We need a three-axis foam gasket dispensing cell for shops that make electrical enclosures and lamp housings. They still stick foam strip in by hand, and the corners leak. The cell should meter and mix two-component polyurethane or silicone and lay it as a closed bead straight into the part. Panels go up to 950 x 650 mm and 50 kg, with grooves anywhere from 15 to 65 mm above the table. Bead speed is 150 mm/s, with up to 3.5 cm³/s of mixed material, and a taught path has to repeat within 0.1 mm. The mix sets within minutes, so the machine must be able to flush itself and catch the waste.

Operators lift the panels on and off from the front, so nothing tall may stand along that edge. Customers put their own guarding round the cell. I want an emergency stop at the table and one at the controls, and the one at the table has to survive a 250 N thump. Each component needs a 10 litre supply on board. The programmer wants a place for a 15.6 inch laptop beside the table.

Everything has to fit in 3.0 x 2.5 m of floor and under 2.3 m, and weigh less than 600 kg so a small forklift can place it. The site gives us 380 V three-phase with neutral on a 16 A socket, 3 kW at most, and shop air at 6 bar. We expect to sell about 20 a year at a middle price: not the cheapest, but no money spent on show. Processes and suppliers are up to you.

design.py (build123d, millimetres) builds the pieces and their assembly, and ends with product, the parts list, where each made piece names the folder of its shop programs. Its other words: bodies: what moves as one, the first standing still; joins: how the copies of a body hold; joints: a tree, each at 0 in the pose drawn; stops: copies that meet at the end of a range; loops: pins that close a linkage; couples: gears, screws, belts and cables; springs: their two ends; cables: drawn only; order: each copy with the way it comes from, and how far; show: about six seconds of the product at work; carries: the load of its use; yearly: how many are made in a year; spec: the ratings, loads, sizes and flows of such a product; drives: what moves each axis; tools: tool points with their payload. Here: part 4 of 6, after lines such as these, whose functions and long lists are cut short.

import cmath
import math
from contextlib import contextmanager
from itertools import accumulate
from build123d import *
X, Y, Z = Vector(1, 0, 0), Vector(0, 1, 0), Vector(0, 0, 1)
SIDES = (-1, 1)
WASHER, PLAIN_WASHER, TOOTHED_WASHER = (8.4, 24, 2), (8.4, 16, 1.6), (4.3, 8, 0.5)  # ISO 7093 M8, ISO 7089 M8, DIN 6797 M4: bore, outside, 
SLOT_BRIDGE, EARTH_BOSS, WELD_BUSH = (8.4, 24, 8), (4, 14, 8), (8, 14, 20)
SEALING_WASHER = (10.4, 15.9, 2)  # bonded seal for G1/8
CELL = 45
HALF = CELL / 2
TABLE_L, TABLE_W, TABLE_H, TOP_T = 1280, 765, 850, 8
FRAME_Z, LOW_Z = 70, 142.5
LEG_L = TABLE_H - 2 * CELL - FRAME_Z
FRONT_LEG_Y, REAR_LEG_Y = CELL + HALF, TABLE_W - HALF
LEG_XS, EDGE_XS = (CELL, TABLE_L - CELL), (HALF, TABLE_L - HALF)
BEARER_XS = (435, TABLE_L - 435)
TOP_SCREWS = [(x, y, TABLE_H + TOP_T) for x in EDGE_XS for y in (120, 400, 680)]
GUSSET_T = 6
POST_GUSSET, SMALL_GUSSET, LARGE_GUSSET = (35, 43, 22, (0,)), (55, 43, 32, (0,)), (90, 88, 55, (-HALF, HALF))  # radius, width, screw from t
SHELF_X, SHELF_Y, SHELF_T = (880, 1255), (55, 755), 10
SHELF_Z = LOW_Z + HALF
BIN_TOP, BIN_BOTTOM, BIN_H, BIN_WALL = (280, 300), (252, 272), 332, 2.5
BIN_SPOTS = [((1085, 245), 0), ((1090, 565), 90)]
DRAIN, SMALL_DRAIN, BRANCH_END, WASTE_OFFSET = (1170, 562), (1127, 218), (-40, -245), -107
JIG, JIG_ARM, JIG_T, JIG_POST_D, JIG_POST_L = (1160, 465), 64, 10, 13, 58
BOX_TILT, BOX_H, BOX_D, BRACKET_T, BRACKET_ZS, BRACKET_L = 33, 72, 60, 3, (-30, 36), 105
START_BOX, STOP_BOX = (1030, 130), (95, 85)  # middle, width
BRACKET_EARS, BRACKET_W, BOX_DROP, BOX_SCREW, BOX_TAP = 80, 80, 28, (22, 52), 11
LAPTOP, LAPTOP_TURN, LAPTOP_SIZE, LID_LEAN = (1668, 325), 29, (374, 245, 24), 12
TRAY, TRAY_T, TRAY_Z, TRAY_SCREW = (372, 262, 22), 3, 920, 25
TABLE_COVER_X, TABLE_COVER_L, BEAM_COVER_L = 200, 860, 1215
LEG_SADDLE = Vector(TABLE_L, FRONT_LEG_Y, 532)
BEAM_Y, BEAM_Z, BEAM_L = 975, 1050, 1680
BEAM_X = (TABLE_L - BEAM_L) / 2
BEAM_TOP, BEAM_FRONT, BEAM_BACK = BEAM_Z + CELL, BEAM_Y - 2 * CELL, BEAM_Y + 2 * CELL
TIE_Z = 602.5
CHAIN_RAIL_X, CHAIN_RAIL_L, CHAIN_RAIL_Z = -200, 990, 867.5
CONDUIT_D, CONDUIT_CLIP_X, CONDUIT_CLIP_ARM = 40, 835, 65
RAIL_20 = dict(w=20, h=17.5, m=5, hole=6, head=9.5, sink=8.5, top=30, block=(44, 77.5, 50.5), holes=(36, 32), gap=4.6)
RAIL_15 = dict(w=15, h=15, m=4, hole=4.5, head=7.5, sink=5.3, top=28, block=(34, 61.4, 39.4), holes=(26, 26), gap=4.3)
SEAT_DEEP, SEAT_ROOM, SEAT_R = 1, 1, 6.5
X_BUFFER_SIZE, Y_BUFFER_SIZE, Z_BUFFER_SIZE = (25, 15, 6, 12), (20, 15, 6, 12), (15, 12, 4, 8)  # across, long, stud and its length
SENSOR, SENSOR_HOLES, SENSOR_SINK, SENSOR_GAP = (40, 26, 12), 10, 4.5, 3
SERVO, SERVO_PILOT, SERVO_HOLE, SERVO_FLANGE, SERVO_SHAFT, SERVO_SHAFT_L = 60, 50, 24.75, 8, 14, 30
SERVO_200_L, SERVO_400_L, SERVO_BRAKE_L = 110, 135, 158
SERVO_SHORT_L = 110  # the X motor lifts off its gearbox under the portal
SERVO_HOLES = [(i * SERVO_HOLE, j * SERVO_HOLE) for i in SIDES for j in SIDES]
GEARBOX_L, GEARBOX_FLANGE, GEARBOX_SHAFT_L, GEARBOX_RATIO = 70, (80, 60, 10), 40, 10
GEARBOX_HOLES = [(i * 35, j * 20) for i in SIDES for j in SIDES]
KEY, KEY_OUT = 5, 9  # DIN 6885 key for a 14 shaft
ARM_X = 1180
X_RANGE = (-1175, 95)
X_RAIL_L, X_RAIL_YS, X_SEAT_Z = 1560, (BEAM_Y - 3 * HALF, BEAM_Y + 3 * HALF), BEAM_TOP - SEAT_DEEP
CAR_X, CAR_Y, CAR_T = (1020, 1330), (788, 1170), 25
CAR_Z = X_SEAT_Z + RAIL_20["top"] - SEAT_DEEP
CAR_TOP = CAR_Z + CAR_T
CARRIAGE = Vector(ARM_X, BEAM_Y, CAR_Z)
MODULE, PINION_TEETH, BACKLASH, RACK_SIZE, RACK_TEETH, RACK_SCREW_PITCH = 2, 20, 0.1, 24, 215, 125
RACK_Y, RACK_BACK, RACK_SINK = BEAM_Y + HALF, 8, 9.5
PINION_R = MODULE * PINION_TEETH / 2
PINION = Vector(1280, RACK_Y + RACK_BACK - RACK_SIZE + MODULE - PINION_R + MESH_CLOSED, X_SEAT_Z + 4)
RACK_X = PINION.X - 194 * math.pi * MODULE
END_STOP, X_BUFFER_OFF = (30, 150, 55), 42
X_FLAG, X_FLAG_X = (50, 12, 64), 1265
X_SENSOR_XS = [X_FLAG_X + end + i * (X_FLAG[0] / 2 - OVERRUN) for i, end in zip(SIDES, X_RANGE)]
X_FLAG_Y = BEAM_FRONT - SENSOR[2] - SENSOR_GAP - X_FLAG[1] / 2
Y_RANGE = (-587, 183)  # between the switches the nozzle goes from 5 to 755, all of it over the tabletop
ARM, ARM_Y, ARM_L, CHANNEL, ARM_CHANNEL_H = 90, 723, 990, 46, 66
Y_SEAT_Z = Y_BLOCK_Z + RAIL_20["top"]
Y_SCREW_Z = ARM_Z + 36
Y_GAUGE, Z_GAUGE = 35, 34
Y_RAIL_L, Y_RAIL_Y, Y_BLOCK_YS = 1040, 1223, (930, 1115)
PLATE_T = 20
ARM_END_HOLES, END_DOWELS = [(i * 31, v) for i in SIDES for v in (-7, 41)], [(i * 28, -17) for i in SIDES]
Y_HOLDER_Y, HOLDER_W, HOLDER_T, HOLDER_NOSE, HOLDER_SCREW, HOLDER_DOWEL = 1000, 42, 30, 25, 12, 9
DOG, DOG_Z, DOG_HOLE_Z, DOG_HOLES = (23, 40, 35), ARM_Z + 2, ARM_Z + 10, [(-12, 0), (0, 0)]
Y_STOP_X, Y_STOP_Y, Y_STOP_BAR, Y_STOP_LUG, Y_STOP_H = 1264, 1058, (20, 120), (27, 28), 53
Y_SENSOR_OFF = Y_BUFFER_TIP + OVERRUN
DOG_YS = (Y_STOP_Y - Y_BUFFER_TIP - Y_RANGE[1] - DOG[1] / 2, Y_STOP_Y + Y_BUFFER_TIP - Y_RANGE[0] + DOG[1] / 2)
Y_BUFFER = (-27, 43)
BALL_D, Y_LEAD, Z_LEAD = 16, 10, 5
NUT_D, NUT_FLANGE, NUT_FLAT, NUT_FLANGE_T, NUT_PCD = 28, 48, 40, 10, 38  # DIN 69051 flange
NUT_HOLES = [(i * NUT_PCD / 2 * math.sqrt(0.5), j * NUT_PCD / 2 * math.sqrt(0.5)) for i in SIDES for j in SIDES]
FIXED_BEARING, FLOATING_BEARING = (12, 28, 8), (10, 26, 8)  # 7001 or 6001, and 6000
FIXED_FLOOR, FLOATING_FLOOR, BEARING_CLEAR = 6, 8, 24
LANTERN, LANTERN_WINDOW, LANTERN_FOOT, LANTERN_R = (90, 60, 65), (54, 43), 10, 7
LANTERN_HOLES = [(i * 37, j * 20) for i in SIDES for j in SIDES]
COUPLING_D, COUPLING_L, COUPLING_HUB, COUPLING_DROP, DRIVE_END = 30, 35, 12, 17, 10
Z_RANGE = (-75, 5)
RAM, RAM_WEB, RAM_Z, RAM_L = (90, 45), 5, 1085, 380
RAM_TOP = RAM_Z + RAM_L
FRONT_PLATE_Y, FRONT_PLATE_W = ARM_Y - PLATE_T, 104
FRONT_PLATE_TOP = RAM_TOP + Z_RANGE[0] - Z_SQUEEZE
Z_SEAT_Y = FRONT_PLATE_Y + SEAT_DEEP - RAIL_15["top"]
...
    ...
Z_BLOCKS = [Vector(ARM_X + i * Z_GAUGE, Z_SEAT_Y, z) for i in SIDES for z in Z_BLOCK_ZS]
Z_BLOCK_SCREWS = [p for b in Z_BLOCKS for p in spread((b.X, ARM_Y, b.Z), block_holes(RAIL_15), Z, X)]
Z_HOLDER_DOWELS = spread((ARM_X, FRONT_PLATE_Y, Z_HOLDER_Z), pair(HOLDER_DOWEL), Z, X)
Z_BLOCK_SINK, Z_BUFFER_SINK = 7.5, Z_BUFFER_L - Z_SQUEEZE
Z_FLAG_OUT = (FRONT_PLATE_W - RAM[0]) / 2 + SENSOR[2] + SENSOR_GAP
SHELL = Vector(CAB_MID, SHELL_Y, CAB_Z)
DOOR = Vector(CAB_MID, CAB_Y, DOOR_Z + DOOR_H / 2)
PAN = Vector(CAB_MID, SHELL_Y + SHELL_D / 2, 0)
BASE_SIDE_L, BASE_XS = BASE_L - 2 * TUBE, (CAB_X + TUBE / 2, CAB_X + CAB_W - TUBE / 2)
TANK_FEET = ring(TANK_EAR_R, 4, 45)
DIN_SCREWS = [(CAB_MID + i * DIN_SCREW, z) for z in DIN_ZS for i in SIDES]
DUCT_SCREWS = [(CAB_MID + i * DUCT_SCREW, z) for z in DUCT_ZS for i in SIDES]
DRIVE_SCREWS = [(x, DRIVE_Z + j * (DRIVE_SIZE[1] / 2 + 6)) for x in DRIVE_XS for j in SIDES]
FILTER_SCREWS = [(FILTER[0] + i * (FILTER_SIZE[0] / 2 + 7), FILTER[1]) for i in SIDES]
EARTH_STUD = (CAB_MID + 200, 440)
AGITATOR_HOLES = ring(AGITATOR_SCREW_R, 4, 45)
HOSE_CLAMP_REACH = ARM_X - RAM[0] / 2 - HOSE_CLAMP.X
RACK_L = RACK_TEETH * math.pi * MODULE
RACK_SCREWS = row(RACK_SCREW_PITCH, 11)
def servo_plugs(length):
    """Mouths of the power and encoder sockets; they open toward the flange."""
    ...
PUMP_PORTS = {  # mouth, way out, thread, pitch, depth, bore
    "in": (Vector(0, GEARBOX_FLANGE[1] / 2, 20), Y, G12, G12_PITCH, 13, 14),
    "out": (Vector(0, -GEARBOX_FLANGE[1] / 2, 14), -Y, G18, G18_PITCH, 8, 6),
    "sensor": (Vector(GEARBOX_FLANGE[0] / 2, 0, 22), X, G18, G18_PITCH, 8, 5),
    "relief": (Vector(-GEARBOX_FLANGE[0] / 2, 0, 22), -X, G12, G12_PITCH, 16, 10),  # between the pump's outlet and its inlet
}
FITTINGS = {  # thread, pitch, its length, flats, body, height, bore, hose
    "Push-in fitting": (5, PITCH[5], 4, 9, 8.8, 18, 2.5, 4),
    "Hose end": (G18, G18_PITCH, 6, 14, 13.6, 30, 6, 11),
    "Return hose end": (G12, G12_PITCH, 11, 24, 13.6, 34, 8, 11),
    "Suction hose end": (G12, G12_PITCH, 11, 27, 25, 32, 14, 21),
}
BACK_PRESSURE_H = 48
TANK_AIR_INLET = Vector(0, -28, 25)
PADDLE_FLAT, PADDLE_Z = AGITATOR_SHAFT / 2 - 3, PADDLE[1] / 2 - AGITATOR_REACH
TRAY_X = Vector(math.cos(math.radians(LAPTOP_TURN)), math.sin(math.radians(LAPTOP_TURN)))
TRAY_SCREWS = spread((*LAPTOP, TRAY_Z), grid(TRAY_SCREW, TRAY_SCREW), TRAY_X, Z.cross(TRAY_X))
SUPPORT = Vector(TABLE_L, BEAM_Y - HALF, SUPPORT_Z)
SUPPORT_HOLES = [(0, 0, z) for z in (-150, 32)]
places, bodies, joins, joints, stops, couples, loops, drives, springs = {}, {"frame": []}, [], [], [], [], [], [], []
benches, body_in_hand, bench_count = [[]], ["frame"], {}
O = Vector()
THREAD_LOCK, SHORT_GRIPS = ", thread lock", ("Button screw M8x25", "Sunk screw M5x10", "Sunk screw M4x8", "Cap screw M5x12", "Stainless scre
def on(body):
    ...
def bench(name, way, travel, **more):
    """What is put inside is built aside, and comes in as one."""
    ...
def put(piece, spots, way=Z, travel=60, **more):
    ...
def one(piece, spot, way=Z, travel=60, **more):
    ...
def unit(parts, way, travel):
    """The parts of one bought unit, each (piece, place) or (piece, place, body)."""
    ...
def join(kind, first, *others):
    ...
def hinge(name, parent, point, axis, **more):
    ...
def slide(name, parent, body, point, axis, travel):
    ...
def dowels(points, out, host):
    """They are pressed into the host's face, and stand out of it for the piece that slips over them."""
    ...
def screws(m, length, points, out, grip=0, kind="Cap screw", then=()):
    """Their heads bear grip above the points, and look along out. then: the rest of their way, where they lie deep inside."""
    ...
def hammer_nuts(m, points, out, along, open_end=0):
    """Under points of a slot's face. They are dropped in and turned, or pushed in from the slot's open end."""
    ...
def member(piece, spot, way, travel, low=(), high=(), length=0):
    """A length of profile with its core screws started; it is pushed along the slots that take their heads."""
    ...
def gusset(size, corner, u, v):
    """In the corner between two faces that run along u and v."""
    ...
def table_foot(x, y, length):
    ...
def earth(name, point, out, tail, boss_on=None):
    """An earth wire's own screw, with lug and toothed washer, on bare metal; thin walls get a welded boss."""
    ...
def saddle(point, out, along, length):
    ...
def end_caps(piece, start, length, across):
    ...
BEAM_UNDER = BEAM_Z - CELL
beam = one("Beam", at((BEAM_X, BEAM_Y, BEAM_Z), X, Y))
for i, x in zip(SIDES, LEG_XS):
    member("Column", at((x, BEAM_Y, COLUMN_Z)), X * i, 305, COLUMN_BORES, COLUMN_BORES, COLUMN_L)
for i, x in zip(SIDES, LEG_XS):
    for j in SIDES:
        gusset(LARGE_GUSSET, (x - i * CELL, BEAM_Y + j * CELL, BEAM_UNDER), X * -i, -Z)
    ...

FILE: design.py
one("Chain rail", at((CHAIN_RAIL_X, X_CHAIN_Y, CHAIN_RAIL_Z), X, Y), Y)
put("Slot bridge", [at((x, BEAM_BACK + 2 * CELL, CHAIN_RAIL_Z), Y) for x in CHAIN_RAIL_SCREWS], Y, 20)
screws(8, 110, [(x, BEAM_BACK, CHAIN_RAIL_Z) for x in CHAIN_RAIL_SCREWS], Y, 2 * CELL + SLOT_BRIDGE[2])
CONDUIT_TOP = Vector(CONDUIT_CLIP_X, X_CHAIN_Y + HALF, CHAIN_RAIL_Z - HALF)
hammer_nuts(8, [CONDUIT_TOP - X * CONDUIT_CLIP_ARM], -Z, X)
one("Conduit clip", at(CONDUIT_TOP), -Z, 20)
screws(8, 16, [CONDUIT_TOP - X * CONDUIT_CLIP_ARM], -Z, GUSSET_T)
join("snap", one("Beam slot cover", at((BEAM_X, BEAM_FRONT, BEAM_Z - HALF), X, -Z), -Y, 10), beam)

# ---- Table
RAIL_Z = TABLE_H - CELL

with bench("table", -Y, 100):
    for i, x in zip(SIDES, LEG_XS):
        for piece, y in (("Front leg", FRONT_LEG_Y), ("Rear leg", REAR_LEG_Y)):
            member(piece, at((x, y, FRAME_Z), Z, X * i), Z, 60, high=TWO[1:], length=LEG_L)
    for y in (FRONT_LEG_Y, REAR_LEG_Y):
        member("Low rail", at((2 * CELL, y, LOW_Z), X, Z), -Z, 100, ONE, ONE, LOW_RAIL_L)
    for x in EDGE_XS:
        member("Low side rail", at((x, 2 * CELL, LOW_Z), Y, Z), -Z, 100, ONE, ONE, LOW_SIDE_L)
        member("Tie", at((x, TABLE_W, TIE_Z), Y, Z), Z, 210, TWO)
        member("Side rail", at((x, CELL, RAIL_Z), Y, Z), -Y, 740, TWO)
    with bench("rear rail and bearers", Y, TABLE_W):
        member("Rear rail", at((CELL, REAR_LEG_Y, RAIL_Z), X, Z), Y, 60, TWO, TWO, REAR_RAIL_L)
        for i, x in zip(SIDES, BEARER_XS):
            member("Bearer", at((x, CELL, RAIL_Z + HALF), Y, Z), X * i, BEARER_XS[0] + CELL, ONE, ONE, BEARER_L)
    front_rail = one("Front rail", at((0, HALF, RAIL_Z), X, Z), X, TABLE_L)
    join("press", front_rail, *end_caps("Rail end cap", (0, HALF, RAIL_Z), TABLE_L, Z))
    join("snap", one("Table slot cover", at((TABLE_COVER_X, 0, RAIL_Z - HALF), X, -Z), -Y, 10), front_rail)
    for i, x, edge in zip(SIDES, LEG_XS, EDGE_XS):
        for j, y in zip(SIDES, (FRONT_LEG_Y, REAR_LEG_Y)):
            gusset(SMALL_GUSSET, (x - i * CELL, y, LOW_Z - HALF), X * -i, -Z)
            for z in (LOW_Z - HALF, RAIL_Z - CELL):
                gusset(SMALL_GUSSET, (edge, y - j * HALF, z), Y * -j, -Z)
            table_foot(x, y, 25)
hammer_nuts(4, [LEG_SADDLE], X, Z)
saddle(LEG_SADDLE, X, Z, 12)
for x in EDGE_XS:
    for k in SIDES:
        gusset(SMALL_GUSSET, (x, BEAM_FRONT, TIE_Z + k * CELL), -Y, Z * k)

# ---- X axis
for y in X_RAIL_YS:
    hammer_nuts(5, spread((TABLE_L / 2, y, BEAM_TOP), rail_holes(X_RAIL_L)), Z, X, BEAM_L)
    one("X rail", at((TABLE_L / 2, y, X_SEAT_Z)))
    screws(5, 20, spread((TABLE_L / 2, y, X_SEAT_Z), rail_holes(X_RAIL_L)), Z, RAIL_20["h"] - RAIL_20["sink"])
RACK = Vector(RACK_X + RACK_L / 2, RACK_Y, X_SEAT_Z)
hammer_nuts(6, spread(RACK + Z * SEAT_DEEP, RACK_SCREWS), Z, X, BEAM_L)
rack = one("Rack", at(RACK))
screws(6, 25, spread(RACK, RACK_SCREWS), Z, RACK_SIZE - RACK_SINK)


def switch(point, out, along, piece="Limit switch"):
    one(piece, at(point, out, along), out, 20)
    screws(4, 16, spread(point, pair(SENSOR_HOLES), along, along.cross(out)), out, SENSOR[2] - SENSOR_SINK)


X_SWITCHES = [Vector(x, BEAM_FRONT, BEAM_Z + HALF) for x in X_SENSOR_XS]
for p in X_SWITCHES:
    hammer_nuts(4, spread(p, pair(SENSOR_HOLES)), -Y, X)
    switch(p, -Y, X)

Y_SWITCHES = [Vector(Y_STOP_X, Y_STOP_Y + j * Y_SENSOR_OFF, CAR_TOP + Y_STOP_H) for j in SIDES]
Y_NUT = Vector(ARM_X, Y_HOLDER_Y - HOLDER_T / 2, Y_SCREW_Z)
with on("carriage"), bench("carriage", X, 420):
    carriage = one("Carriage plate", at(CARRIAGE))
    dowels(Y_HOLDER_DOWELS, Z, carriage)
    one("Y nut holder", at(Y_NUT, -Y, X))
    screws(6, 25, Y_HOLDER_SCREWS, -Z, -HOLDER_SINK)
    for p in POST_SCREWS:
        member("Portal post", at(p + Z * CAR_T), Z, 40, high=ONE, length=POST_L)
    screws(8, 30, POST_SCREWS, -Z, -POST_SINK)
    on_post, on_plate_top = POST_CORNER + Z * POST_GUSSET[2], POST_CORNER - Y * POST_GUSSET[2]
    hammer_nuts(8, [on_post], -Y, Z)
    one("Post gusset", at(POST_CORNER, Z, -Y), Z - Y, 20)
    screws(8, 20, [on_plate_top], Z, GUSSET_T)
    screws(8, 16, [on_post], -Y, GUSSET_T)
    put("Size 20 block", [at(p, -Z, Y) for p in Y_BLOCKS])
    screws(5, 20, Y_BLOCK_SCREWS, -Z, -BLOCK_SINK)
    put("Size 20 block", [at(p) for p in X_BLOCKS], -Z)
    one("X flag", at((X_FLAG_X, X_FLAG_Y, CAR_Z)), -Z)
    screws(5, 20, X_BLOCK_SCREWS, Z, -BLOCK_SINK)
    one("Pinion guard", at((PINION.X, PINION.Y, CAR_Z)), -Z)
    screws(5, 25, X_FLAG_SCREWS + GUARD_SCREWS, Z, -BLOCK_SINK)
    for k, p in enumerate(CARRIAGE_EARTHS):
        earth(f"carriage {k}", p, Z, Y)
    with bench("y stop", Z, 60):
        one("Y stop", at((Y_STOP_X, Y_STOP_Y, CAR_TOP)))
        y_buffers = [one("Y buffer", at((Y_STOP_X + Y_BUFFER[0], Y_STOP_Y + j * Y_STOP_LUG[1] / 2, CAR_TOP + Y_BUFFER[1]), Y * j), Y * j, 20) for j in SIDES]
        for p in Y_SWITCHES:
            switch(p, Z, -Y, "Side limit switch")
    screws(6, 55, Y_STOP_SCREWS, Z, Y_STOP_H - 10)
    one("Tail plate", at((X_CHAIN_END, X_CHAIN_Y, CAR_TOP)))
    screws(5, 16, TAIL_SCREWS, Z, TAIL_T)
    one("Chain support", at(CHAIN_SUPPORT_SCREWS[0]))
    screws(5, 20, CHAIN_SUPPORT_SCREWS, Z, CHAIN_SUPPORT_T, "Button screw")
slide("X", "frame", "carriage", CARRIAGE, X, X_RANGE)
for i, edge, end in zip(SIDES, CAR_X, X_RANGE):
    foot = Vector(edge + end + i * (X_BUFFER_SIZE[1] + END_STOP[0] / 2), BEAM_Y, BEAM_TOP)
    hammer_nuts(8, spread(foot, TWO, Y, X), Z, X)
    with bench("end stop", Z, 60):
        one("End stop", at(foot, Z, X * -i))
        buffers = put("X buffer", [at(p, X * -i) for p in spread((foot.X - i * END_STOP[0] / 2, BEAM_Y, CAR_Z + CAR_T / 2), pair(X_BUFFER_OFF), Y, Z)], X * -i, 20)
    screws(8, 50, spread(foot, TWO, Y, X), Z, 40)
    stops.append({"joint": "X", "at": end, "between": [carriage, buffers[0]]})
join("press", beam, *end_caps("Beam end cap", (BEAM_X, BEAM_Y, BEAM_Z), BEAM_L, Y))

SERVOS = {"200 W": SERVO_200_L, "400 W": SERVO_400_L, "short": SERVO_SHORT_L, "brake": SERVO_BRAKE_L}
sockets = {}


def servo(name, kind, point, out, side, body, hub=False):
    """A motor on its seat with its sockets toward side; its rotor turns with body. Gives the case, the rotor and the coupling's hub."""
    spot = at(point, out, side.cross(out))
    parts = [(f"Servo {kind}", spot), (f"Servo {kind} rotor", spot, body)]
    if hub:
        with bench("motor", out, 50):
            names = unit(parts, out, 50)
            with on(body):
                names.append(one("Coupling hub 14", at(point - out * COUPLING_DROP, -out, out.cross(X)), -out, 30))
        join("clamp", *names[1:])
    else:
        names = unit(parts, out, 50)
    screws(5, 20, spread(point, SERVO_HOLES, side.cross(out), side), out, SERVO_FLANGE)
    sockets[name] = [(body_in_hand[-1], Plane(spot).from_local_coords(p), out) for p in servo_plugs(SERVOS[kind])]
    return names


def gearbox(name, point):
    return unit([("Gearbox", at(point)), ("Gearbox input", at(point), name + " rotor"), ("Gearbox output", at(point), name)], Z, 60)


def geared_servo(name, kind, point, parts, side):
    """Puts the motor on a gearbox whose output turns with the body name."""
    motor = servo(name, kind, point + Z * GEARBOX_L, Z, side, name + " rotor")
    join("clamp", motor[1], parts[1])
    hinge(name, "carriage", point, Z)
    hinge(name + " rotor", "carriage", point, Z)
    couples.append({"follows": name + " rotor", "drive": name, "ratio": GEARBOX_RATIO, "between": parts[1:], "unit": True})
    return motor


with on("carriage"):
    with bench("x gearbox", Z, 70):
        x_gearbox = gearbox("pinion", X_GEARBOX)
        with on("pinion"):
            pinion = one("Pinion", at(PINION), -Z, 40)
            put("Set screw M5x6" + THREAD_LOCK, [at(PINION + Vector(KEY_OUT + 6, 0, SET_SCREW_Z), X)], X, 20)
    screws(5, 20, spread(X_GEARBOX, GEARBOX_HOLES), Z, GEARBOX_FLANGE[2])
    x_motor = geared_servo("pinion", "short", X_GEARBOX, x_gearbox, X)
couples.append({"follows": "pinion", "drive": "X", "ratio": math.degrees(1 / PINION_R), "between": [pinion, rack]})


# ---- Y and Z axes
def bearing(piece, spot, body, way):
    return unit([(piece + " outer ring", spot), (piece + " inner ring", spot, body)], way, 40)


def coupling(shaft, seat, out, body):
    """The driven hub and the spider under a motor's seat."""
    with on(body):
        foot = seat - out * (COUPLING_DROP + COUPLING_L)
        join("clamp", one("Coupling hub 10", at(foot, out, X), out, 70), shaft)
        one("Coupling spider", at(foot + out * COUPLING_HUB, out, X), out, 60)


def fixed_end_drive(axis, host, plate, point, out, x, end_holes, shaft, kind, side):
    """End plate, bearing pair, lock nut, coupling, lantern and motor, from the end face of the arm or ram outward."""
    body, y = axis + " screw", out.cross(x)
    dowels(spread(point, END_DOWELS, x, y), out, host)
    name = one(plate, at(point, out, x), out, 60)
    screws(6, 25, spread(point, end_holes, x, y), out, PLATE_T - END_SINK)
    for k in range(2):
        bearing("Thrust bearing", at(point + out * (FIXED_FLOOR + k * FIXED_BEARING[2]), out), body, out)
    on_bearings = at(point + out * (FIXED_FLOOR + 2 * FIXED_BEARING[2]), out)
    with on(body):
        one("Lock nut M12x1" + THREAD_LOCK, on_bearings, out, 30)
    one("Bearing shim", on_bearings, out, 40)
    one("Lantern", at(point + out * PLATE_T, out, x), out, 40)
    seat = point + out * (PLATE_T + LANTERN[2])
    screws(6, 70, spread(seat, LANTERN_HOLES, x, y), out, -END_SINK)
    coupling(shaft, seat, out, body)
    hinge(body, body_in_hand[-1], point, out)
    return name, servo(axis, kind, seat, out, side, body, hub=True)


def floating_bearing(axis, point, out, shaft):
    bearing("End bearing", at(point + out * FLOATING_FLOOR, out), axis + " screw", out)
    with on(axis + " screw"):
        join("snap", one("Circlip", at(point + out * (FLOATING_FLOOR + FLOATING_BEARING[2]), out), out, 15), shaft)


def ball_screw(axis, shoulder, out, nut, nut_out, nut_body, travel, lead):
    names = unit([(axis + " ball screw", at(shoulder, out), axis + " screw"), (axis + " ball nut", at(nut, nut_out, X), nut_body)], nut_out, travel)
    with on(nut_body):
        screws(5, 20, spread(nut, NUT_HOLES, X, nut_out.cross(X)), nut_out, NUT_FLANGE_T)
    couples.append({"follows": axis + " screw", "drive": axis, "ratio": 360 / lead, "between": names, "unit": True})
    return names[0]


def dog(y):
    point = Vector(ARM_X + ARM / 2, y, DOG_HOLE_Z)
    name = one("Dog", at(point, X, Y), X, 20)
    screws(5, 25, spread(point, DOG_HOLES, Y, Z), X, DOG[0] - 6)
    return name


ARM_FRONT, ARM_REAR = Vector(ARM_X, ARM_Y, Y_SCREW_Z), Vector(ARM_X, ARM_Y + ARM_L, Y_SCREW_Z)
RAM_FOOT, RAM_HEAD = Vector(ARM_X, Z_SCREW_Y, RAM_Z), Vector(ARM_X, Z_SCREW_Y, RAM_TOP)
Z_NUT = Vector(ARM_X, Z_SCREW_Y, Z_HOLDER_Z + HOLDER_T / 2)
Z_SWITCHES = [Vector(ARM_X + FRONT_PLATE_W / 2, FRONT_PLATE_Y + PLATE_T / 2, z) for z in Z_SENSOR_ZS]
Y_SCREW_L, Z_SCREW_L = (length + FIXED_FLOOR + FLOATING_FLOOR for length in (ARM_L, RAM_L))

y_screw = ball_screw("Y", ARM_REAR + Y * FIXED_FLOOR, Y, Y_NUT, -Y, "carriage", ARM_L, Y_LEAD)
with on("arm"):
    with bench("arm", -Y, ARM_L + 60):
        arm = one("Arm", at(ARM_FRONT, Y, -X))
        for i in SIDES:
            middle = Vector(ARM_X + i * Y_GAUGE, Y_RAIL_Y, Y_SEAT_Z)
            one("Y rail", at(middle, -Z, Y), -Z, 30)
            screws(5, 20, spread(middle, rail_holes(Y_RAIL_L), Y, X), -Z, RAIL_20["h"] - RAIL_20["sink"])
        front_dog = dog(DOG_YS[0])
        point = Vector(ARM_X - ARM / 2, Y_BRACKET_Y, Y_BRACKET_HOLE_Z)
        one("Chain bracket", at(point), -X, 20)
        screws(5, 12, spread(point, pair(10), Y, Z), -X, Y_BRACKET_T)
    rear_dog = dog(DOG_YS[1])
    _, y_motor = fixed_end_drive("Y", arm, "Arm end plate", ARM_REAR, Y, -X, ARM_END_HOLES, y_screw, "400 W", Z)
    dowels(spread(ARM_FRONT, END_DOWELS, X, Z), -Y, arm)
    with bench("front plate", -Y, 60):
        front_plate = one("Front plate", at(ARM_FRONT, -Y, X))
        put("Size 15 block", [at(p, Y, Z) for p in Z_BLOCKS], -Y)
        screws(4, 16, Z_BLOCK_SCREWS, Y, -Z_BLOCK_SINK)
        dowels(Z_HOLDER_DOWELS, -Y, front_plate)
        with bench("z nut holder", -Y, 30):
            one("Z nut holder", at(Z_NUT, Z, -X))
            high_buffer = one("Z buffer", at((ARM_X, Z_BUFFER_Y, Z_NUT.Z - HOLDER_T), -Z), -Z, 20)
        screws(6, 25, spread((ARM_X, ARM_Y, Z_HOLDER_Z), pair(HOLDER_SCREW)), Y, -END_SINK)
        low_buffer = one("Z buffer", at((ARM_X, FRONT_PLATE_Y + PLATE_T / 2, FRONT_PLATE_TOP - Z_BUFFER_SINK)), Z, 20)
        for p in Z_SWITCHES:
            switch(p, X, Z)
        for k, p in enumerate(ARM_EARTHS):
            earth(f"arm {k}", p, Y, Z)
    screws(6, 25, spread(ARM_FRONT, ARM_END_HOLES, X, Z), -Y, PLATE_T - END_SINK)
    floating_bearing("Y", ARM_FRONT, -Y, y_screw)
slide("Y", "carriage", "arm", ARM_FRONT, Y, Y_RANGE)
stops += [{"joint": "Y", "at": Y_RANGE[0], "between": [rear_dog, y_buffers[1]]}, {"joint": "Y", "at": Y_RANGE[1], "between": [front_dog, y_buffers[0]]}]

with on("ram"):
    with bench("ram", -Z, 280):
        ram = one("Ram", at(RAM_FOOT))
        for i in SIDES:
            middle = Vector(ARM_X + i * Z_GAUGE, Z_SEAT_Y, Z_RAIL_Z)
            one("Z rail", at(middle, Y, Z), Y, 30)
            screws(4, 20, spread(middle, rail_holes(Z_RAIL_L), Z, X), Y, RAIL_15["h"] - RAIL_15["sink"])
        point = Vector(ARM_X, Z_SEAT_Y, STOP_BAR_Z)
        stop_bar = one("Stop bar", at(point, Y, X), Y, 30)
        screws(5, 25, spread(point, pair(Z_GAUGE)), Y, STOP_BAR[1] - 6)
        for p in SADDLES:
            saddle(p, -Y, X, 6)
        one("Hose clamp", at(HOSE_CLAMP + X * HOSE_CLAMP_REACH, -X, Y), -X, 20)
    z_screw = ball_screw("Z", RAM_HEAD + Z * FIXED_FLOOR, Z, Z_NUT, Z, "arm", RAM_L + 30, Z_LEAD)
    top_plate, z_motor = fixed_end_drive("Z", ram, "Ram top plate", RAM_HEAD, Z, X, RAM_END_HOLES, z_screw, "brake", -X)
    earth("ram", RAM_EARTH, Z, -X)
    dowels(spread(RAM_FOOT, END_DOWELS), -Z, ram)
    one("Ram foot plate", at(RAM_FOOT, -Z, X), -Z, 30)
    screws(6, 25, spread(RAM_FOOT, RAM_END_HOLES), -Z, PLATE_T - END_SINK)
    floating_bearing("Z", RAM_FOOT, -Z, z_screw)
    point = Vector(ARM_X + RAM[0] / 2, RAM_FRONT, Z_FLAG_Z)
    one("Z flag", at(point), X, 20)
    screws(5, 30, spread(point + Y * (Z_FLAG_FOOT / 2), pair(Z_FLAG_HOLES), Z, Y), X, Z_FLAG_OUT + Z_FLAG_T - 7)
    point = Vector(ARM_X, RAM_FRONT, HEAD_BRACKET_Z)
    dowels(spread(point, HEAD_BRACKET_DOWELS, X, Z), -Y, ram)
    head_bracket = one("Head bracket", at(point, -Y, X), -Y, 30)
    screws(6, 25, spread(point, HEAD_BRACKET_HOLES, X, Z), -Y, HEAD_BRACKET_D - END_SINK)
    dowels(spread(point - Y * HEAD_BRACKET_D, HOUSING_DOWELS, X, Z), -Y, head_bracket)
slide("Z", "arm", "ram", RAM_FOOT, Z, Z_RANGE)
stops += [{"joint": "Z", "at": Z_RANGE[0], "between": [top_plate, low_buffer]}, {"joint": "Z", "at": Z_RANGE[1], "between": [stop_bar, high_buffer]}]

# ---- Mixing head
ports = {}


def fitting(name, piece, point, out):
    one(piece, at(point, out), out, 20)
    ports[name] = (body_in_hand[-1], point + out * (FITTINGS[piece][5] - 1), out)


def needle_valve(letter, face, out):
    body, x = "needle " + letter, Z.cross(out)

    def here(z):
        return at(face + out * z, out, x)

    top = VALVE_BODY_L + CYLINDER_L + VALVE_CAP_T
    with bench("valve", out, 40):
        one("Valve body", here(0))
        one("Spigot O-ring", here(-PILOT_L / 2), -out, 10)
        one("Rod seal", here(VALVE_BODY_L - BUSH_IN - ROD_SEAL[2]), out, 15)
        one("Valve bush", here(VALVE_BODY_L - BUSH_IN), out, 15)
        with bench("cylinder", out, 20):
            cylinder = one("Valve cylinder", here(VALVE_BODY_L))
            one("Needle O-ring", here(VALVE_BODY_L - BUSH_IN + BUSH_L + AIR_SEAL_POCKET[1] / 2), -out, 15)
        with on(body), bench("needle", out, 130):
            needle = one("Needle", here(-SEAT))
            piston = one("Piston", here(VALVE_BODY_L + PISTON_AT), out, 15)
            one("Piston O-ring", here(VALVE_BODY_L + PISTON_AT + PISTON_T / 2), out, 15)
        seat = VALVE_BODY_L + PISTON_AT + PISTON_T
        spring = one("Valve spring", here(seat), out, 30)
        one("Valve cap", here(top - VALVE_CAP_T), out, 20)
    screws(4, 100, spread(face + out * top, VALVE_TIES, Y, Z), out, -TIE_SINK)
    with bench("stroke screw", out, 30):
        stroke_screw = one("Stroke screw", here(seat + NEEDLE_LIFT + STROKE_SCREW_L))
        one("Thin nut M6", here(top), -out, 30)
    for name, z in zip(("feed", "return"), VALVE_PORTS):
        fitting(f"{name} {letter}", "Hose end", face + out * z + Z * (VALVE / 2), Z)
    fitting("air " + letter, "Push-in fitting", face + out * (VALVE_BODY_L + AIR_PORT) + Z * (VALVE / 2), Z)
    slide(body, "ram", body, face, out, (0, NEEDLE_LIFT))
    springs.append({"copy": spring, "from": ["ram", list(face + out * (seat + SPRING["fitted_length"]))], "to": [body, list(face + out * seat)]})
    stops.extend([{"joint": body, "at": 0, "between": [needle, "Head body-1"]}, {"joint": body, "at": NEEDLE_LIFT, "between": [piston, stroke_screw]}])
    # The air only lifts, and its force is given before the spring's is taken off
    drives.append({"joint": body, "by": [cylinder, piston], "rated": 280, "peak": 280, "speed": 100})


PINCH = HEAD + Z * (BOSS_END - CUP_L - SEALING_WASHER[2])
NOZZLE = PINCH - Z * (PINCH_VALVE[2] + SEALING_WASHER[2])
TIP = NOZZLE - Z * NOZZLE_L
with on("ram"):
    with bench("mixing head", -Y, 40):
        one("Mixer housing", at(HEAD))
        with bench("spindle", -Z, 90):
            with on("mixer"):
                mixer_shaft = one("Mixer shaft", at(HEAD))
            bearing("Mixer bearing", at(HEAD + Z * SPIGOT_H), "mixer", Z)
            spacers = at(HEAD + Z * (SPIGOT_H + FIXED_BEARING[2]))
            one("Outer spacer", spacers, Z, 70)
            with on("mixer"):
                one("Inner spacer", spacers, Z, 70)
            bearing("Mixer bearing", at(HEAD + Z * (BEARING_TOP - FIXED_BEARING[2])), "mixer", Z)
            with on("mixer"):
                one("Lock nut M12x1" + THREAD_LOCK, at(HEAD + Z * BEARING_TOP), Z, 30)
            one("Bearing shim", at(HEAD + Z * BEARING_TOP), Z, 40)
        with bench("head body", -Z, 40):
            head_body = one("Head body", at(HEAD))
            join("press", one("Shaft seal", at(HEAD + Z * SEAL_FLOOR), Z, 25), head_body)
            join("snap", one("Bore circlip", at(HEAD + Z * SEAL_TOP), Z, 15), head_body)
        screws(5, 50, spread(HEAD, HEAD_BODY_HOLES), -Z, HEAD_BODY_H - 6)
        with on("mixer"):
            one("Mixer rotor", at(HEAD + Z * ROTOR_TOP), -Z, 60)
        with bench("cup", -Z, 25):
            one("Chamber cup", at(HEAD + Z * BOSS_END))
            one("Cup O-ring", at(HEAD + Z * (BOSS_END - 0.6)), Z, 10)
        one("Union nut", at(HEAD + Z * BOSS_END), -Z, 40)
        one("Sealing washer", at(PINCH), -Z, 20)
        one("Pinch valve", at(PINCH), -Z, 20)
        one("Sealing washer", at(NOZZLE), -Z, 20)
        nozzle = one("Nozzle", at(NOZZLE), -Z, 20)
        fitting("pinch", "Push-in fitting", PINCH - Vector(PINCH_VALVE[0] / 2, 0, PINCH_VALVE[2] / 2), -X)
        point = HEAD + Vector(0, -SERVO / 2, PURGE_Z)
        one("Check valve", at(point, -Y), -Y, 20)
        ports["purge"] = ("ram", point - Y * (CHECK_VALVE_L - 1), -Y)
        for letter, i, z in zip("AB", SIDES, VALVE_ZS):
            needle_valve(letter, HEAD + Vector(i * SERVO / 2, 0, z), X * i)
        coupling(mixer_shaft, HEAD + Z * HOUSING_H, Z, "mixer")
        mixer_motor = servo("mixer", "400 W", HEAD + Z * HOUSING_H, Z, -X, "mixer", hub=True)
    screws(5, 65, spread((ARM_X, HEAD.Y - SERVO / 2, HEAD_BRACKET_Z), HOUSING_HOLES, X, Z), -Y, -6)
hinge("mixer", "ram", HEAD, -Z)  # clockwise from above, which tightens the rotor on its thread

# ---- Portal, pumps and valves
DECK_TOP = DECK_Z + DECK_T
REGULATORS = {"carriage": Vector(REGULATOR_X, POST_YS[1], PORTAL_Z - HALF), "frame": Vector(SERVICE_UNIT_X, BEAM_BACK - HALF, BEAM_UNDER)}
JUNCTION = Vector(CAR_X[1], POST_YS[0], JUNCTION_Z)
pump_motors = {}
with on("carriage"):
    for piece, x in zip(("Left portal rail", "Right portal rail"), POST_XS):
        one(piece, at((x, PORTAL_Y, PORTAL_Z), Y, X), Y, 230)
    member("Portal tie", at((POST_XS[0] + HALF, POST_YS[1], PORTAL_Z), X, Y), Y, 230, ONE, ONE, POST_XS[1] - POST_XS[0] - CELL)
    hammer_nuts(8, [(x, y, DECK_Z) for x, y, _ in DECK_SCREWS], Z, Y)
    one("Deck", at((ARM_X, PUMP_Y, DECK_Z)))
    put("Plain washer M8", [at(p) for p in DECK_SCREWS], Z, 20)
    screws(8, 25, DECK_SCREWS, Z, PLAIN_WASHER[2])
    for letter, i, x in zip("AB", SIDES, PUMP_XS):
        name, point = "pump " + letter, Vector(x, PUMP_Y, DECK_TOP)
        unit([("Metering pump", at(point)), ("Metering pump gear", at(point), name)], Z, 30)
        parts = gearbox(name, point + Z * PUMP_H)
        screws(5, 65, spread(point, GEARBOX_HOLES), Z, PUMP_H + GEARBOX_FLANGE[2])
        pump_motors[name] = geared_servo(name, "200 W", point + Z * PUMP_H, parts, Y)
        for port, piece in (("in", "Suction hose end"), ("out", "Hose end")):
            fitting(f"{name} {port}", piece, point + PUMP_PORTS[port][0], PUMP_PORTS[port][1])
        one("Pressure sensor", at(point + PUMP_PORTS["sensor"][0], X), X, 20)
        one("Bypass valve", at(point + PUMP_PORTS["relief"][0], -X), -X, 20)
        ports[name + " sensor"] = ("carriage", point + PUMP_PORTS["sensor"][0] + X * 43, X)
    for piece, (place, count) in ISLANDS.items():
        one(piece, at(place + Z * DECK_TOP))
        screws(4, 16, spread(place + Z * DECK_TOP, island_holes(count)), Z, 6)
    lugs = spread(JUNCTION, pair(JUNCTION_BOX[1] / 2 + 8), Z, Y)
    hammer_nuts(5, lugs, X, Z)
    one("Junction box", at(JUNCTION, X, Y), X, 20)
    screws(5, 16, lugs, X, 4)
for body, point in REGULATORS.items():
    with on(body):
        hammer_nuts(8, [point - X * 32], -Z, X)
        one("Service unit" if body == "frame" else "Air regulator", at(point), Y, 80)
        screws(8, 16, [point - X * 32], -Z, GUSSET_T)


# ---- Drag chains
def chain_angles(chain, shift=0):
    """Angles at the hinges that bring the last pin to the moving end: a straight run, a bend, and a run with camber."""
    span = chain["end"] - chain["start"]
    goal = complex(span.dot(chain["way"]) + shift * chain["axis"].dot(chain["way"]), span.Z)

    def angles(first, count):
        bent = [min(max(k - first, 0), count) for k in range(chain["links"] + 1)]
        return [chain["bend"] * (b - a) + chain["camber"] * (1 - b + a) * (k >= chain["links"] - chain["free"]) for k, (a, b) in enumerate(zip(bent, bent[1:]))]

    def miss(first, count):
        return sum(cmath.rect(chain["p"], math.radians(heading)) for heading in accumulate(angles(first, count))) - goal

    count = 170 / chain["bend"]
    first = (chain["links"] + goal.real / chain["p"] - count) / 2
    for _ in range(60):
        error = miss(first, count)
        a, b = (miss(first + 0.001, count) - error) * 1000, (miss(first, count + 0.001) - error) * 1000
        det = (a.conjugate() * b).imag
        first -= 0.5 * (error.conjugate() * b).imag / det
        count -= 0.5 * (a.conjugate() * error).imag / det
    return angles(first, count)


def drag_chain(name, chain, fixed, moving, floor_screws):
    """Lays the links, and gives the middle of each with its way and its inner side."""
    way, across = chain["way"], chain["way"].cross(Z)
    point, parent, middles = chain["start"], fixed, []

    def pins(centre):
        put(f"{name} chain pin", [at(centre + across * (j * chain["w"] / 2), across * j) for j in SIDES], in_place="threaded")

    for body, piece, centre, length in ((fixed, "fixed end", chain["start"], floor_screws[0]), (moving, "moving end", chain["end"], floor_screws[1])):
        with on(body):
            floor = spread(centre - way * (chain["p"] / 2) - Z * (chain["h"] / 2), pair(chain["screw"]), across, way)
            if body == "frame":
                hammer_nuts(chain["m"], floor, Z, X)
            one(f"{name} chain {piece}", at(centre, Z, -way), Z, 20)
            screws(chain["m"], length, floor, Z, CHAIN_BAR, "Sunk screw")
            one(f"{name} chain clamp", at(centre, Z, -way) if body == fixed else at(centre, Z, -way) * Pos(X * 1.42 * chain["p"]) * Rot(0, 180, 0), Z, chain["h"])
    angles = chain_angles(chain)
    for k, (angle, heading) in enumerate(zip(angles, accumulate(angles))):
        body, turn = f"{name} link {k + 1}", Axis(O, across)
        ahead, inward = way.rotate(turn, heading), Z.rotate(turn, heading)
        with on(body):
            one(f"{name} chain link", at(point, inward, ahead), in_place="threaded")
            pins(point)
        hinge(body, parent, point, across, limp=True, range=[-angle, chain["bend"] + 1 - angle])
        middles.append((body, point + ahead * (chain["p"] / 2), ahead, inward))
        point, parent = point + ahead * chain["p"], body
    with on(moving):
        pins(point)
    loops.append({"between": [parent, moving], "at": list(point), "axis": list(across)})
    return middles


X_CHAIN.update(axis=X, way=-X, start=Vector(X_CHAIN_START, X_CHAIN_Y, CHAIN_RAIL_Z + HALF + X_CHAIN["h"] / 2), end=Vector(X_CHAIN_END, X_CHAIN_Y, CAR_TOP + TAIL_T + X_CHAIN["h"] / 2))
Y_CHAIN.update(axis=Y, way=Y, start=Vector(Y_CHAIN_X, Y_CHAIN_START, CAR_TOP + CHAIN_SUPPORT_T + Y_CHAIN["h"] / 2), end=Vector(Y_CHAIN_X, Y_CHAIN_END, Y_CHAIN_Z))
X_CHAIN["middles"] = drag_chain("X", X_CHAIN, "frame", "carriage", (16, 10))
Y_CHAIN["middles"] = drag_chain("Y", Y_CHAIN, "carriage", "arm", (12, 8))

# ---- Tabletop, drains, nozzle gauge, shelf and bins
TOP_Z = TABLE_H + TOP_T
hammer_nuts(8, [(x, y, TABLE_H) for x, y, _ in TOP_SCREWS], Z, Y)
one("Tabletop", at((0, 0, TABLE_H)), path=[[0, 0, 20], [0, -800, 0]])
screws(8, 20, TOP_SCREWS, Z, kind="Sunk screw")
one("Drain", at((*DRAIN, TABLE_H)), -Z, 120)
one("Waste pipe", at((*SMALL_DRAIN, TABLE_H)), -Z, 120)

screws(4, 16, DRAIN_SCREWS, Z, TOP_Z, "Sunk screw")
with bench("nozzle gauge", Z, 20):
    one("Jig base", at((*JIG, TOP_Z), Z, X + Y))
    feet = spread((*JIG, TOP_Z + JIG_T), ring(JIG_ARM, 4, 45))
    for post, cap in zip(put("Jig post", [at(p) for p in feet], Z, 20), put("Post cap", [at(p + Z * JIG_POST_L) for p in feet], Z, 20)):
        join("press", cap, post)
screws(8, 30, [(*JIG, TOP_Z)], Z, JIG_T)
one("Washer M8", at((*JIG, TABLE_H), -Z), -Z, 150)
one("Nut M8", at((*JIG, TABLE_H - WASHER[2]), -Z), -Z, 150)
shelf = one("Shelf", at((0, 0, SHELF_Z)), path=[[0, 0, 10], [-500, 0, 0]])
join("rests", shelf, "Low rail-1", "Low rail-2", "Low side rail-2")
for ((x, y), turn), lid in zip(BIN_SPOTS, ("Front bin lid", "Rear bin lid")):
    place = Location((x, y, SHELF_Z + SHELF_T), turn)
    with bench("bin", -X, 450):
        tub = one("Bin", place)
        join("rests", one(lid, place * Pos(Z * BIN_H), Z, 20), tub)
    join("rests", tub, shelf)

# ---- Button boxes and laptop
for name, (x, w) in (("Start", START_BOX), ("Stop", STOP_BOX)):
    ears = Vector(x, 0, RAIL_Z + HALF)
    box = Plane(ears + BRACKET_FOLD + BOX_DOWN * (BOX_DROP + BOX_H / 2), x_dir=X, z_dir=BOX_OUT)
    parts = [(name + " box base", box.location), (name + " box lid", box.location)]
    for u, face in ((-22, "green button"), (22, "red button")) if name == "Start" else ((0, "mushroom"),):
        parts += [(name + " box collar", box.location * Pos(u, 0, BOX_D)), (f"{name} box {face}", box.location * Pos(u, 0, BOX_D + COLLAR_H))]
    mouth, out = (box.from_local_coords((w / 2, -14, 16)), X) if name == "Start" else (box.from_local_coords((0, -BOX_H / 2, 20)), BOX_DOWN)
    ports[name + " box"] = ("frame", mouth + out * 27, out)
    hammer_nuts(6, spread(ears, pair(BRACKET_EARS)), -Y, X)
    with bench("button box", -Y, 30):
        one("Box bracket", at(ears))
        unit(parts + [(name + " box gland", at(mouth, out))], BOX_OUT, 30)
        screws(4, 12, spread(ears + BRACKET_FOLD + BOX_DOWN * (BOX_SCREW[1] + BOX_DROP), pair(BOX_SCREW[0])), -BOX_OUT, BRACKET_T, "Button screw")
    screws(6, 12, spread(ears, pair(BRACKET_EARS)), -Y, BRACKET_T)
hammer_nuts(8, [SUPPORT + p for p in SUPPORT_HOLES], X, Z)
one("Support arm", at(SUPPORT), X, 30)
screws(8, 16, [SUPPORT + p for p in SUPPORT_HOLES], X, GUSSET_T)
tray = one("Laptop tray", at((*LAPTOP, TRAY_Z), -Z, TRAY_X))
screws(4, 10, TRAY_SCREWS, Z, kind="Button screw")
LAPTOP_PLACE = at((*LAPTOP, TRAY_Z), Z, TRAY_X)
join("rests", unit([("Laptop", LAPTOP_PLACE), ("Laptop screen", LAPTOP_PLACE)], Z, 60)[0], tray)

# ---- Base frame, cabinet and tanks
BASE_Z, BASE_YS = FRAME_Z + TUBE / 2, (CAB_Y + TUBE / 2, CAB_Y + BASE_L - TUBE / 2)
with bench("base frame", X, 100):
    sides = put("Base side", [at((x, CAB_Y + TUBE, BASE_Z), Y, -X) for x in BASE_XS])
    join("weld", one("Base tie", at((CAB_X + TUBE, CAB_BACK - TUBE / 2, BASE_Z), X, Y)), *sides)
    ends = put("Base end", [at((CAB_X, y, BASE_Z), X, Y) for y in BASE_YS])
    for end, y in zip(ends, BASE_YS):
        join("weld", end, *sides, *put("Nut M12", [at((x, y, FRAME_Z), -Z) for x in BASE_XS], -Z, 20))
    for side, spots in zip(sides, (FLOOR_SCREWS[:2], FLOOR_SCREWS[2:])):
        join("weld", side, *put("Weld bush", [at(p, -Z) for p in spots], Z, 30))
    earth("base frame", (BASE_XS[1] - TUBE / 2, 1440, BASE_Z), -X, -Y, sides[1])
    posts = put("Rack post", [at((x, y, CAB_Z), Z, Y * i) for i, x in zip(SIDES, BASE_XS) for y in RACK_POST_YS])
    for post, foot in zip(posts, (sides[0], ends[1], sides[1], ends[1])):
        join("weld", post, foot)
    join("weld", one("Rack shelf", at((CAB_MID, TANK_Y, RACK_TOP - RACK_T))), *posts)
    stool = one("Stool post", at((BASE_XS[1], VESSEL[1], CAB_Z), Z, Y))
    stool_plate = one("Stool plate", at((*VESSEL, CAB_Z + STOOL_POST_L)))
    join("weld", stool, sides[1], stool_plate)
    join("weld", one("Hoop post", at((BASE_XS[1], HOOP_POST_Y, CAB_Z), Z, Y)), sides[1], one("Vessel hoop", at((*VESSEL, HOOP_Z))))
    for end, y in zip(ends, BASE_YS):
        for i in SIDES:
            join("press", one("Tube plug", at((CAB_MID + i * CAB_W / 2, y, BASE_Z), X * i, Y), X * i, 25), end)
    for x, y in [(x, y) for x in BASE_XS for y in BASE_YS]:
        with bench("cabinet foot", -Z, 50):
            one("Cabinet foot", at((x, y, 0)))
            one("Nut M12", at((x, y, FRAME_Z - FOOT_NUT_H), -Z))
VESSEL_Z = CAB_Z + STOOL_POST_L + RACK_T - VESSEL_CHIME
join("rests", one("Cleaner vessel", at((*VESSEL, VESSEL_Z), Z, Y), Z, VESSEL_H), stool_plate)
one("Air dryer", at((*DRYER, RACK_TOP)))
screws(6, 16, spread((*DRYER, RACK_TOP), pair(DRYER_SCREW)), -Z, RACK_T)

with bench("cabinet", Z, 60):
    shell = one("Cabinet shell", at(SHELL))
    for clinch in put("Clinch nut M5", [at((x, SHELL_Y + SHEET, z), Y) for x, _, z in PANEL_SCREWS], Y, 15):
        join("press", clinch, shell)  # clinched: the sheet flows into the nut's undercut
    floor, roof = one("Cabinet floor", at(PAN + Z * CAB_Z), -Z, 30), one("Cabinet roof", at(PAN + Z * CAB_TOP, -Z, X), Z, 30)
    join("weld", shell, floor, roof)
    lintel, apron = (one(piece, at((OPENING_XS[0], SHELL_Y + SHEET, z), -Y, X), -Y, 30) for piece, z in (("Lintel", OPENING_ZS[1]), ("Apron", CAB_Z)))
    join("weld", shell, lintel, apron)
    join("weld", lintel, roof)
    join("weld", apron, floor)
    for clinch in put("Clinch nut M5", [at((x, SHELL_Y + SHEET, z), Y) for x, _, z in APRON_SCREWS], Y, 15):
        join("press", clinch, apron)
    side_lips = put("Side lip", [at((x + SHEET / 2, SHELL_Y, LIP_ZS[0] - SHEET / 2), -X, Z) * Pos(0, -LIP_H) for x in LIP_XS], -Y, 30)
    join("weld", shell, *side_lips)
    for z, flat in zip(LIP_ZS, (apron, lintel)):
        join("weld", one("Cross lip", at((LIP_XS[0] + SHEET / 2, SHELL_Y - LIP_H, z - SHEET / 2)), -Y, 30), flat, *side_lips)
    hinge_feet = put("Hinge foot", [at((*HINGE, z)) for z in HINGE_ZS], -Y, 30)
    join("weld", shell, *hinge_feet)
    earth("shell", (2060, CAB_BACK - SHEET, 320), -Y, -X, shell)
put("Washer M8", [at(Vector(p) + Z * SHEET) for p in FLOOR_SCREWS], Z, 20)
for i, spots in zip(SIDES, (FLOOR_SCREWS[:2], FLOOR_SCREWS[2:])):
    screws(8, 16, spots, Z, SHEET + WASHER[2], then=[(-200 * i, 0, 250), Y * -CAB_D])
put("Standoff", [at((x, CAB_BACK - SHEET, z), -Y) for x, z in PLATE_SCREWS], -Y, CAB_D + 50)
screws(6, 10, [(x, CAB_BACK, z) for x, z in PLATE_SCREWS], Y, kind="Button screw")


def on_plate(x, z, depth=0):
    return Vector(x, PLATE_Y - depth, z)


def plate_place(x, z):
    return at(on_plate(x, z), -Y, X)


DEVICES = {  # size, row, places along it
    "Main breaker": ((72, 90, 72), 0, (1705,)),
    "Control breaker": ((18, 90, 72), 0, (1760, 1785)),
    "Power supply": ((60, 125, 115), 0, (1860,)),
    "DC breaker": ((18, 90, 72), 0, (1930, 1955)),
    "Motion controller": ((150, 90, 75), 1, (1770,)),
    "Input and output module": ((70, 90, 75), 1, (1890,)),
    "Valve output module": ((35, 90, 75), 1, (1948,)),
    "Safety relay": ((90, 100, 115), 1, (2020,)),
    "Contactor": ((45, 80, 86), 2, (1700, 1750)),
    "Agitator relay": ((18, 80, 65), 2, (1790,)),
    "Earth terminals": ((90, 50, 48), 2, (1855,)),
    "Terminal strip": ((160, 50, 48), 2, (1990,)),
}
with bench("mounting plate", -Y, 400):
    one("Mounting plate", at(on_plate(CAB_MID, PLATE_Z, -MOUNT_T), -Y, X))
    rails = put("DIN rail", [plate_place(CAB_MID, z) for z in DIN_ZS], -Y, 20)
    screws(4, 6, [on_plate(*p) for p in DIN_SCREWS], -Y, 1, "Button screw")
    for piece, (_, k, xs) in DEVICES.items():
        for x in xs:
            join("clamp", one(piece, plate_place(x, DIN_ZS[k]), X, CAB_MID + DIN_L / 2 - x + 80), rails[k])
    put("Wiring duct", [plate_place(CAB_MID, z) for z in DUCT_ZS], -Y, 20)
    one("Mains filter", plate_place(*FILTER), -Y, 20)
    put("Servo drive", [plate_place(x, DRIVE_Z) for x in DRIVE_XS], -Y, 20)
    screws(4, 6, [on_plate(*p) for p in DUCT_SCREWS + FILTER_SCREWS], -Y, 2, "Button screw")
    earth("plate", on_plate(*EARTH_STUD), -Y, -X)
    screws(4, 8, [on_plate(*p) for p in DRIVE_SCREWS], -Y, 4, "Button screw")
screws(6, 10, [on_plate(*p) for p in PLATE_SCREWS], -Y, kind="Button screw", then=[Y * -CAB_D])


def panel_part(parts, point, out, x, behind):
    """A unit that goes through a wall from outside, and the part that draws it tight from inside."""
    names = unit([(piece, at(point + out * rise, out, x)) for piece, rise in parts], out, 50)
    to_the_opening = Z * max(OPENING_ZS[0] + 50 - point.Z, 0)
    moves = [way for way in (out * -70, to_the_opening, Y * -CAB_D) if way.length]
    through_the_front = {"path": [list(way) for way in moves]} if point.Y > SHELL_Y else {}
    one(behind, at(point - out * SHEET, out, x) if "block" in behind else at(point - out * SHEET, -out), -out, 20, **through_the_front)
    return names


CAB_RIGHT = CAB_X + CAB_W
TIERS = [(f"Tower {colour} lens", TOWER_BASE + k * TOWER_TIER) for k, colour in enumerate(("green", "amber", "red"))]
panel_part([("Tower base", 0), *TIERS, ("Tower cap", TOWER_BASE + 3 * TOWER_TIER)], Vector(*TOWER, CAB_TOP), Z, X, "Panel nut M22")
panel_part([("Isolator plate", 0), ("Isolator knob", 7)], Vector(CAB_RIGHT, *ISOLATOR), X, Y, "Isolator block")
panel_part([("Conduit gland", 0)], Vector(CAB_X, *CONDUIT), -X, Y, "Gland nut M50")
for piece, (x, z), m in (("Cable gland", MAINS, MAINS_M), ("Service gland", SERVICE, SERVICE_M)):
    panel_part([(piece, 0)], Vector(x, CAB_BACK, z), Y, X, f"Gland nut M{m}")
join("snap", shell, one("Filter fan", at((CAB_RIGHT, *FAN), X, Y), X, 80))
join("glue", one("Rating plate", at((CAB_RIGHT, *RATING_PLATE), X, Y), X, 10), shell)
put("Panel spacer", [at((x, SHELL_Y, z), -Y) for x, _, z in PANEL_SCREWS + APRON_SCREWS], -Y, 30)
one("Plinth panel", at((CAB_MID, CAB_Y, PANEL_Z), Y, X), -Y, 30)
screws(5, 30, PANEL_SCREWS + APRON_SCREWS, -Y, kind="Button screw")

LOCK_POINT, HMI_POINT = Vector(LOCK[0], CAB_Y, LOCK[1]), Vector(HMI[0], CAB_Y, HMI[1])
with on("door"):
    with bench("door", O, 0, turn={"at": [*HINGE, DOOR.Z], "axis": list(Z), "angle": 90}, path=[[0, 0, 45], [300, 0, 0]]):
        door = one("Door", at(DOOR, Y, X))
        hinge_sockets = put("Hinge socket", [at((*HINGE, z)) for z in HINGE_ZS], Y, 30)
        join("weld", door, *hinge_sockets)
        earth("door", (2060, CAB_Y + SHEET, 360), Y, X, door)
        gasket = one("Door gasket", at((sum(LIP_XS) / 2, CAB_Y + SHEET, sum(LIP_ZS) / 2), Y, X), Y, 30)
        join("glue", gasket, door)
        place = at(HMI_POINT, -Y, X)
        unit([("Touch panel", place), ("Touch panel screen", place)], -Y, 60)
        one("Touch panel clamp", place, Y, 60)
        for z, (name, face) in zip(BUTTON_ZS, (("Door button", "face"), ("Door button", "face"), ("Emergency stop", "head"))):
            panel_part([(name + " barrel", 0), (f"{name} {face}", COLLAR_H)], Vector(BUTTON_X, CAB_Y, z), -Y, X, name + " block")
        place = at(LOCK_POINT, -Y, X)
        lock = unit([("Lock body", place), ("Lock spindle", place, "lock")], -Y, 50)
        one("Panel nut M22", at(LOCK_POINT + Y * SHEET, Y), Y, 30)
with on("lock"):
    one("Lock tongue", place, path=[[0, OUTLET[0] - SHELL_Y, 0], [0, 0, OUTLET[1] - LOCK[1]], [-100, 0, 0]])
join("snap", shell, one("Outlet filter", at((CAB_X, *OUTLET), -X, -Y), -X, 40))
hinge("door", "frame", (*HINGE, DOOR.Z), Z, range=[0, DOOR_SWING], after={"lock": 90}, holds_by="hand", lifts_off=True)
hinge("lock", "door", LOCK_POINT, Y, range=[0, 90], holds_by=lock)
stops += [{"joint": "door", "at": 0, "between": [gasket, side_lips[0]]}] + [{"joint": "door", "at": DOOR_SWING, "between": list(halves)} for halves in zip(hinge_sockets, hinge_feet)]

TANK_TOP, TANK_RIM = RACK_TOP + TANK_H, RACK_TOP - TANK_SKIRT
for letter, x in zip("AB", TANK_XS):
    axis = Vector(x, TANK_Y)
    with bench("tank", Z, 200):
        tank = one("Tank shell", at(axis + Z * TANK_RIM))
        rings = [one("Tank ring", at(axis + Z * RACK_TOP, Z, X + Y), -Z, 40), one("Tank ring", at(axis + Z * (TANK_TOP - TANK_RING_T)), Z, 40)]
        dish = one("Tank dish", at(axis + Z * TANK_RIM), -Z, 20)
        outlet = axis + Z * (TANK_RIM - DISH_H - TANK_WALL)
        join("weld", tank, dish, *rings)
        join("weld", dish, one("Tank boss", at(outlet), -Z, 20))
        one("Tank valve", at(outlet - Z * BOSS_L), -Z, 25)
        ports["outlet " + letter] = ("frame", outlet - Z * (BOSS_L + TANK_VALVE_L - 1), -Z)
    screws(10, 16, spread(axis + Z * RACK_TOP, TANK_FEET), -Z, RACK_T, then=[Z * -200])
    top = axis + Z * LID_TOP
    with bench("lid", Z, AGITATOR_REACH + 20):
        one("Agitator lid" if letter == "A" else "Tank lid", at(top - Z * LID_T))
        one("Lid O-ring", at(top + Z * (LID_GROOVE[2] / 2 - LID_T)), -Z, 10)
        if letter == "A":
            earth("tank", top + Vector(*LID_EARTH), Z, X)
            one("Agitator O-ring", at(top - Z * (AGITATOR_GROOVE[2] / 2)), Z, 10)
            agitator = unit([("Agitator motor", at(top)), ("Agitator shaft", at(top), "agitator")], Z, AGITATOR_REACH + 20)
            screws(6, 16, spread(top, AGITATOR_HOLES), Z, AGITATOR_FLANGE_T, then=[Z * 280])
            with on("agitator"):
                point = top + Vector(0, -PADDLE_FLAT, PADDLE_Z)
                one("Paddle", at(point, -Y, X), -Y, 20)
                screws(5, 12, spread(point, pair(15), Z, X), -Y, PADDLE[2], "Stainless screw")
            hinge("agitator", "frame", top, Z)
            one("Sparger", at(top + Vector(*SPARGER)), Z, SPARGER_L + 20)
            ports["sparger"] = ("frame", top + Vector(*SPARGER, 49), Z)
        one("Level probe", at(top + Vector(*LID_PORTS["probe"])), Z, PROBE_L + 20)
        ports["probe " + letter] = ("frame", top + Vector(*LID_PORTS["probe"], 61), Z)
        one("Relief valve", at(top + Vector(*LID_PORTS["relief"])), Z, 20)
        one("Tank regulator", at(top + Vector(*LID_PORTS["air"])), Z, 20)
        ports[f"tank {letter} air"] = ("frame", top + Vector(*LID_PORTS["air"]) + TANK_AIR_INLET + Y, -Y)
        one("Filling valve", at(top + Vector(*FILLER), Z, Y), Z, 20)
        one("Back-pressure valve", at(top + Vector(*LID_PORTS["return"]), Z, -Y), Z, 20)
        fitting(f"tank {letter} return", "Return hose end", top + Vector(*LID_PORTS["return"], BACK_PRESSURE_H), Z)
    put("Star knob", [at(p) for p in spread(top, ring(TANK_EAR_R, 4))], Z, 40)
PLUG = Vector(MAINS[0], 1620, PLUG_D / 2)
one("Mains plug", at(PLUG, Y), Z, 30)

# ---- Drives: 400 W gives 1.27 N m and 200 W 0.64 N m, three times that at the peak; gearing and screws pass 90 %
RATED_400, RATED_200, EFFICIENCY = 1.27, 0.64, 0.9


def drive(joint, motor, rated, speed, **more):
    drives.append({"joint": joint, "by": motor[:2], "rated": round(rated, 2), "peak": round(3 * rated, 2), "speed": speed, **more})


drive("X", x_motor, RATED_400 * GEARBOX_RATIO * EFFICIENCY * 1000 / PINION_R, 400)
drive("Y", y_motor, RATED_400 * EFFICIENCY * 2000 * math.pi / Y_LEAD, 250)
drive("Z", z_motor, RATED_400 * EFFICIENCY * 2000 * math.pi / Z_LEAD, 100, brake=True)
drive("mixer", mixer_motor, RATED_400, 18000)
for name, motor in pump_motors.items():
    drive(name, motor, RATED_200 * GEARBOX_RATIO * EFFICIENCY, 1200)  # 4 cm3 a second; at 45 bar the pump takes 0.9 N m and its friction
drives.append({"joint": "agitator", "by": agitator, "rated": 8, "peak": 16, "speed": 360})


# ======================================================================================================================
# Cables and hoses
# ======================================================================================================================
# 380 V, 3 phases and neutral, 16 A: plug, cord grip, isolator, main breaker, two contactors in series, mains filter, six servo
#   drives, two between each phase and neutral. The cord's earth core ends on the earth terminals, from which wires go to
#   screws of their own on mounting plate, shell, door, base frame, agitator lid, beam and carriage, and on to arm and ram.
# 230 V, 4 A twice: one control breaker, ahead of the contactors, feeds the power supply; the other, behind them, the agitator
#   through its relay.
# The power supply's 24 V, 10 A go to two DC breakers and nowhere else.
# 24 V, 3 A from the first: controller, input and output module, safety relay, touch panel, tower, fan, sensors.
# Safe 24 V, 3 A from the second, through the safety relay's instant contacts: the valve output module, and so every valve, and
#   the dump valve; through its delayed contacts: the contactors' coils, safe torque off and the brake.
# X, Y, Z, mixer, pump A, pump B: one drive each (2.6 A, 7.8 A peak), one power cable 4 x 0.75 and one encoder cable. The
#   fourth core earths the motor's case; the Z power cable has two more for the brake, which its drive switches from the 24 V
#   of the relay's delayed contacts.
# X switches, button boxes, tank probes: inputs, through the service gland. Y and Z switches, pressure sensors: inputs, and the
#   valve island and the purge valves: outputs of the valve output module, through the junction box and its multicore.
# Both emergency stops: two channels of the safety relay. At once it takes the 24 V from the valves and dumps the carriage's
#   air, so that the needles, the pinch valve and the solvent shut by their springs, and tells the controller, which brakes the
#   axes and stops the pumps. After 0.3 s it opens the drives' safe torque off, the brake's supply and both contactors, whose
#   mirror contacts it reads before a reset.
# Air, 6 bar: service unit; then the dryer, and from it the tanks' regulators (4 bar) and the sparger that loads component A
#   with air; the cleaner vessel; and through the dump valve the carriage's regulator and valve island. The island's valves
#   work needle A, needle B and the pinch valve; the fourth gives the purge valves their air.
# Material: tank, strainer, suction hose of bore 16, pump, feed hose of bore 8, needle valve, and while that is shut a return hose
#   of bore 8 and a back-pressure valve on the tank. Feed and return are convoluted PTFE hose for 100 bar that bends to R35.
#   While a needle is shut its pump is run at the speed that keeps the line at the pressure of the last bead, so a bead starts
#   at its ratio. Work is at 40 bar at most; the sensors stop the pumps at 42, and a bypass valve in each pump opens at 45.
#   Nothing that the pumps can reach is rated under 50 bar.
cables = []
POWER, ENCODER, SIGNAL, WIRE = (7, "black rubber"), (5, "black rubber"), (4, "#8e8f8c plastic"), (3, "#23408e plastic")
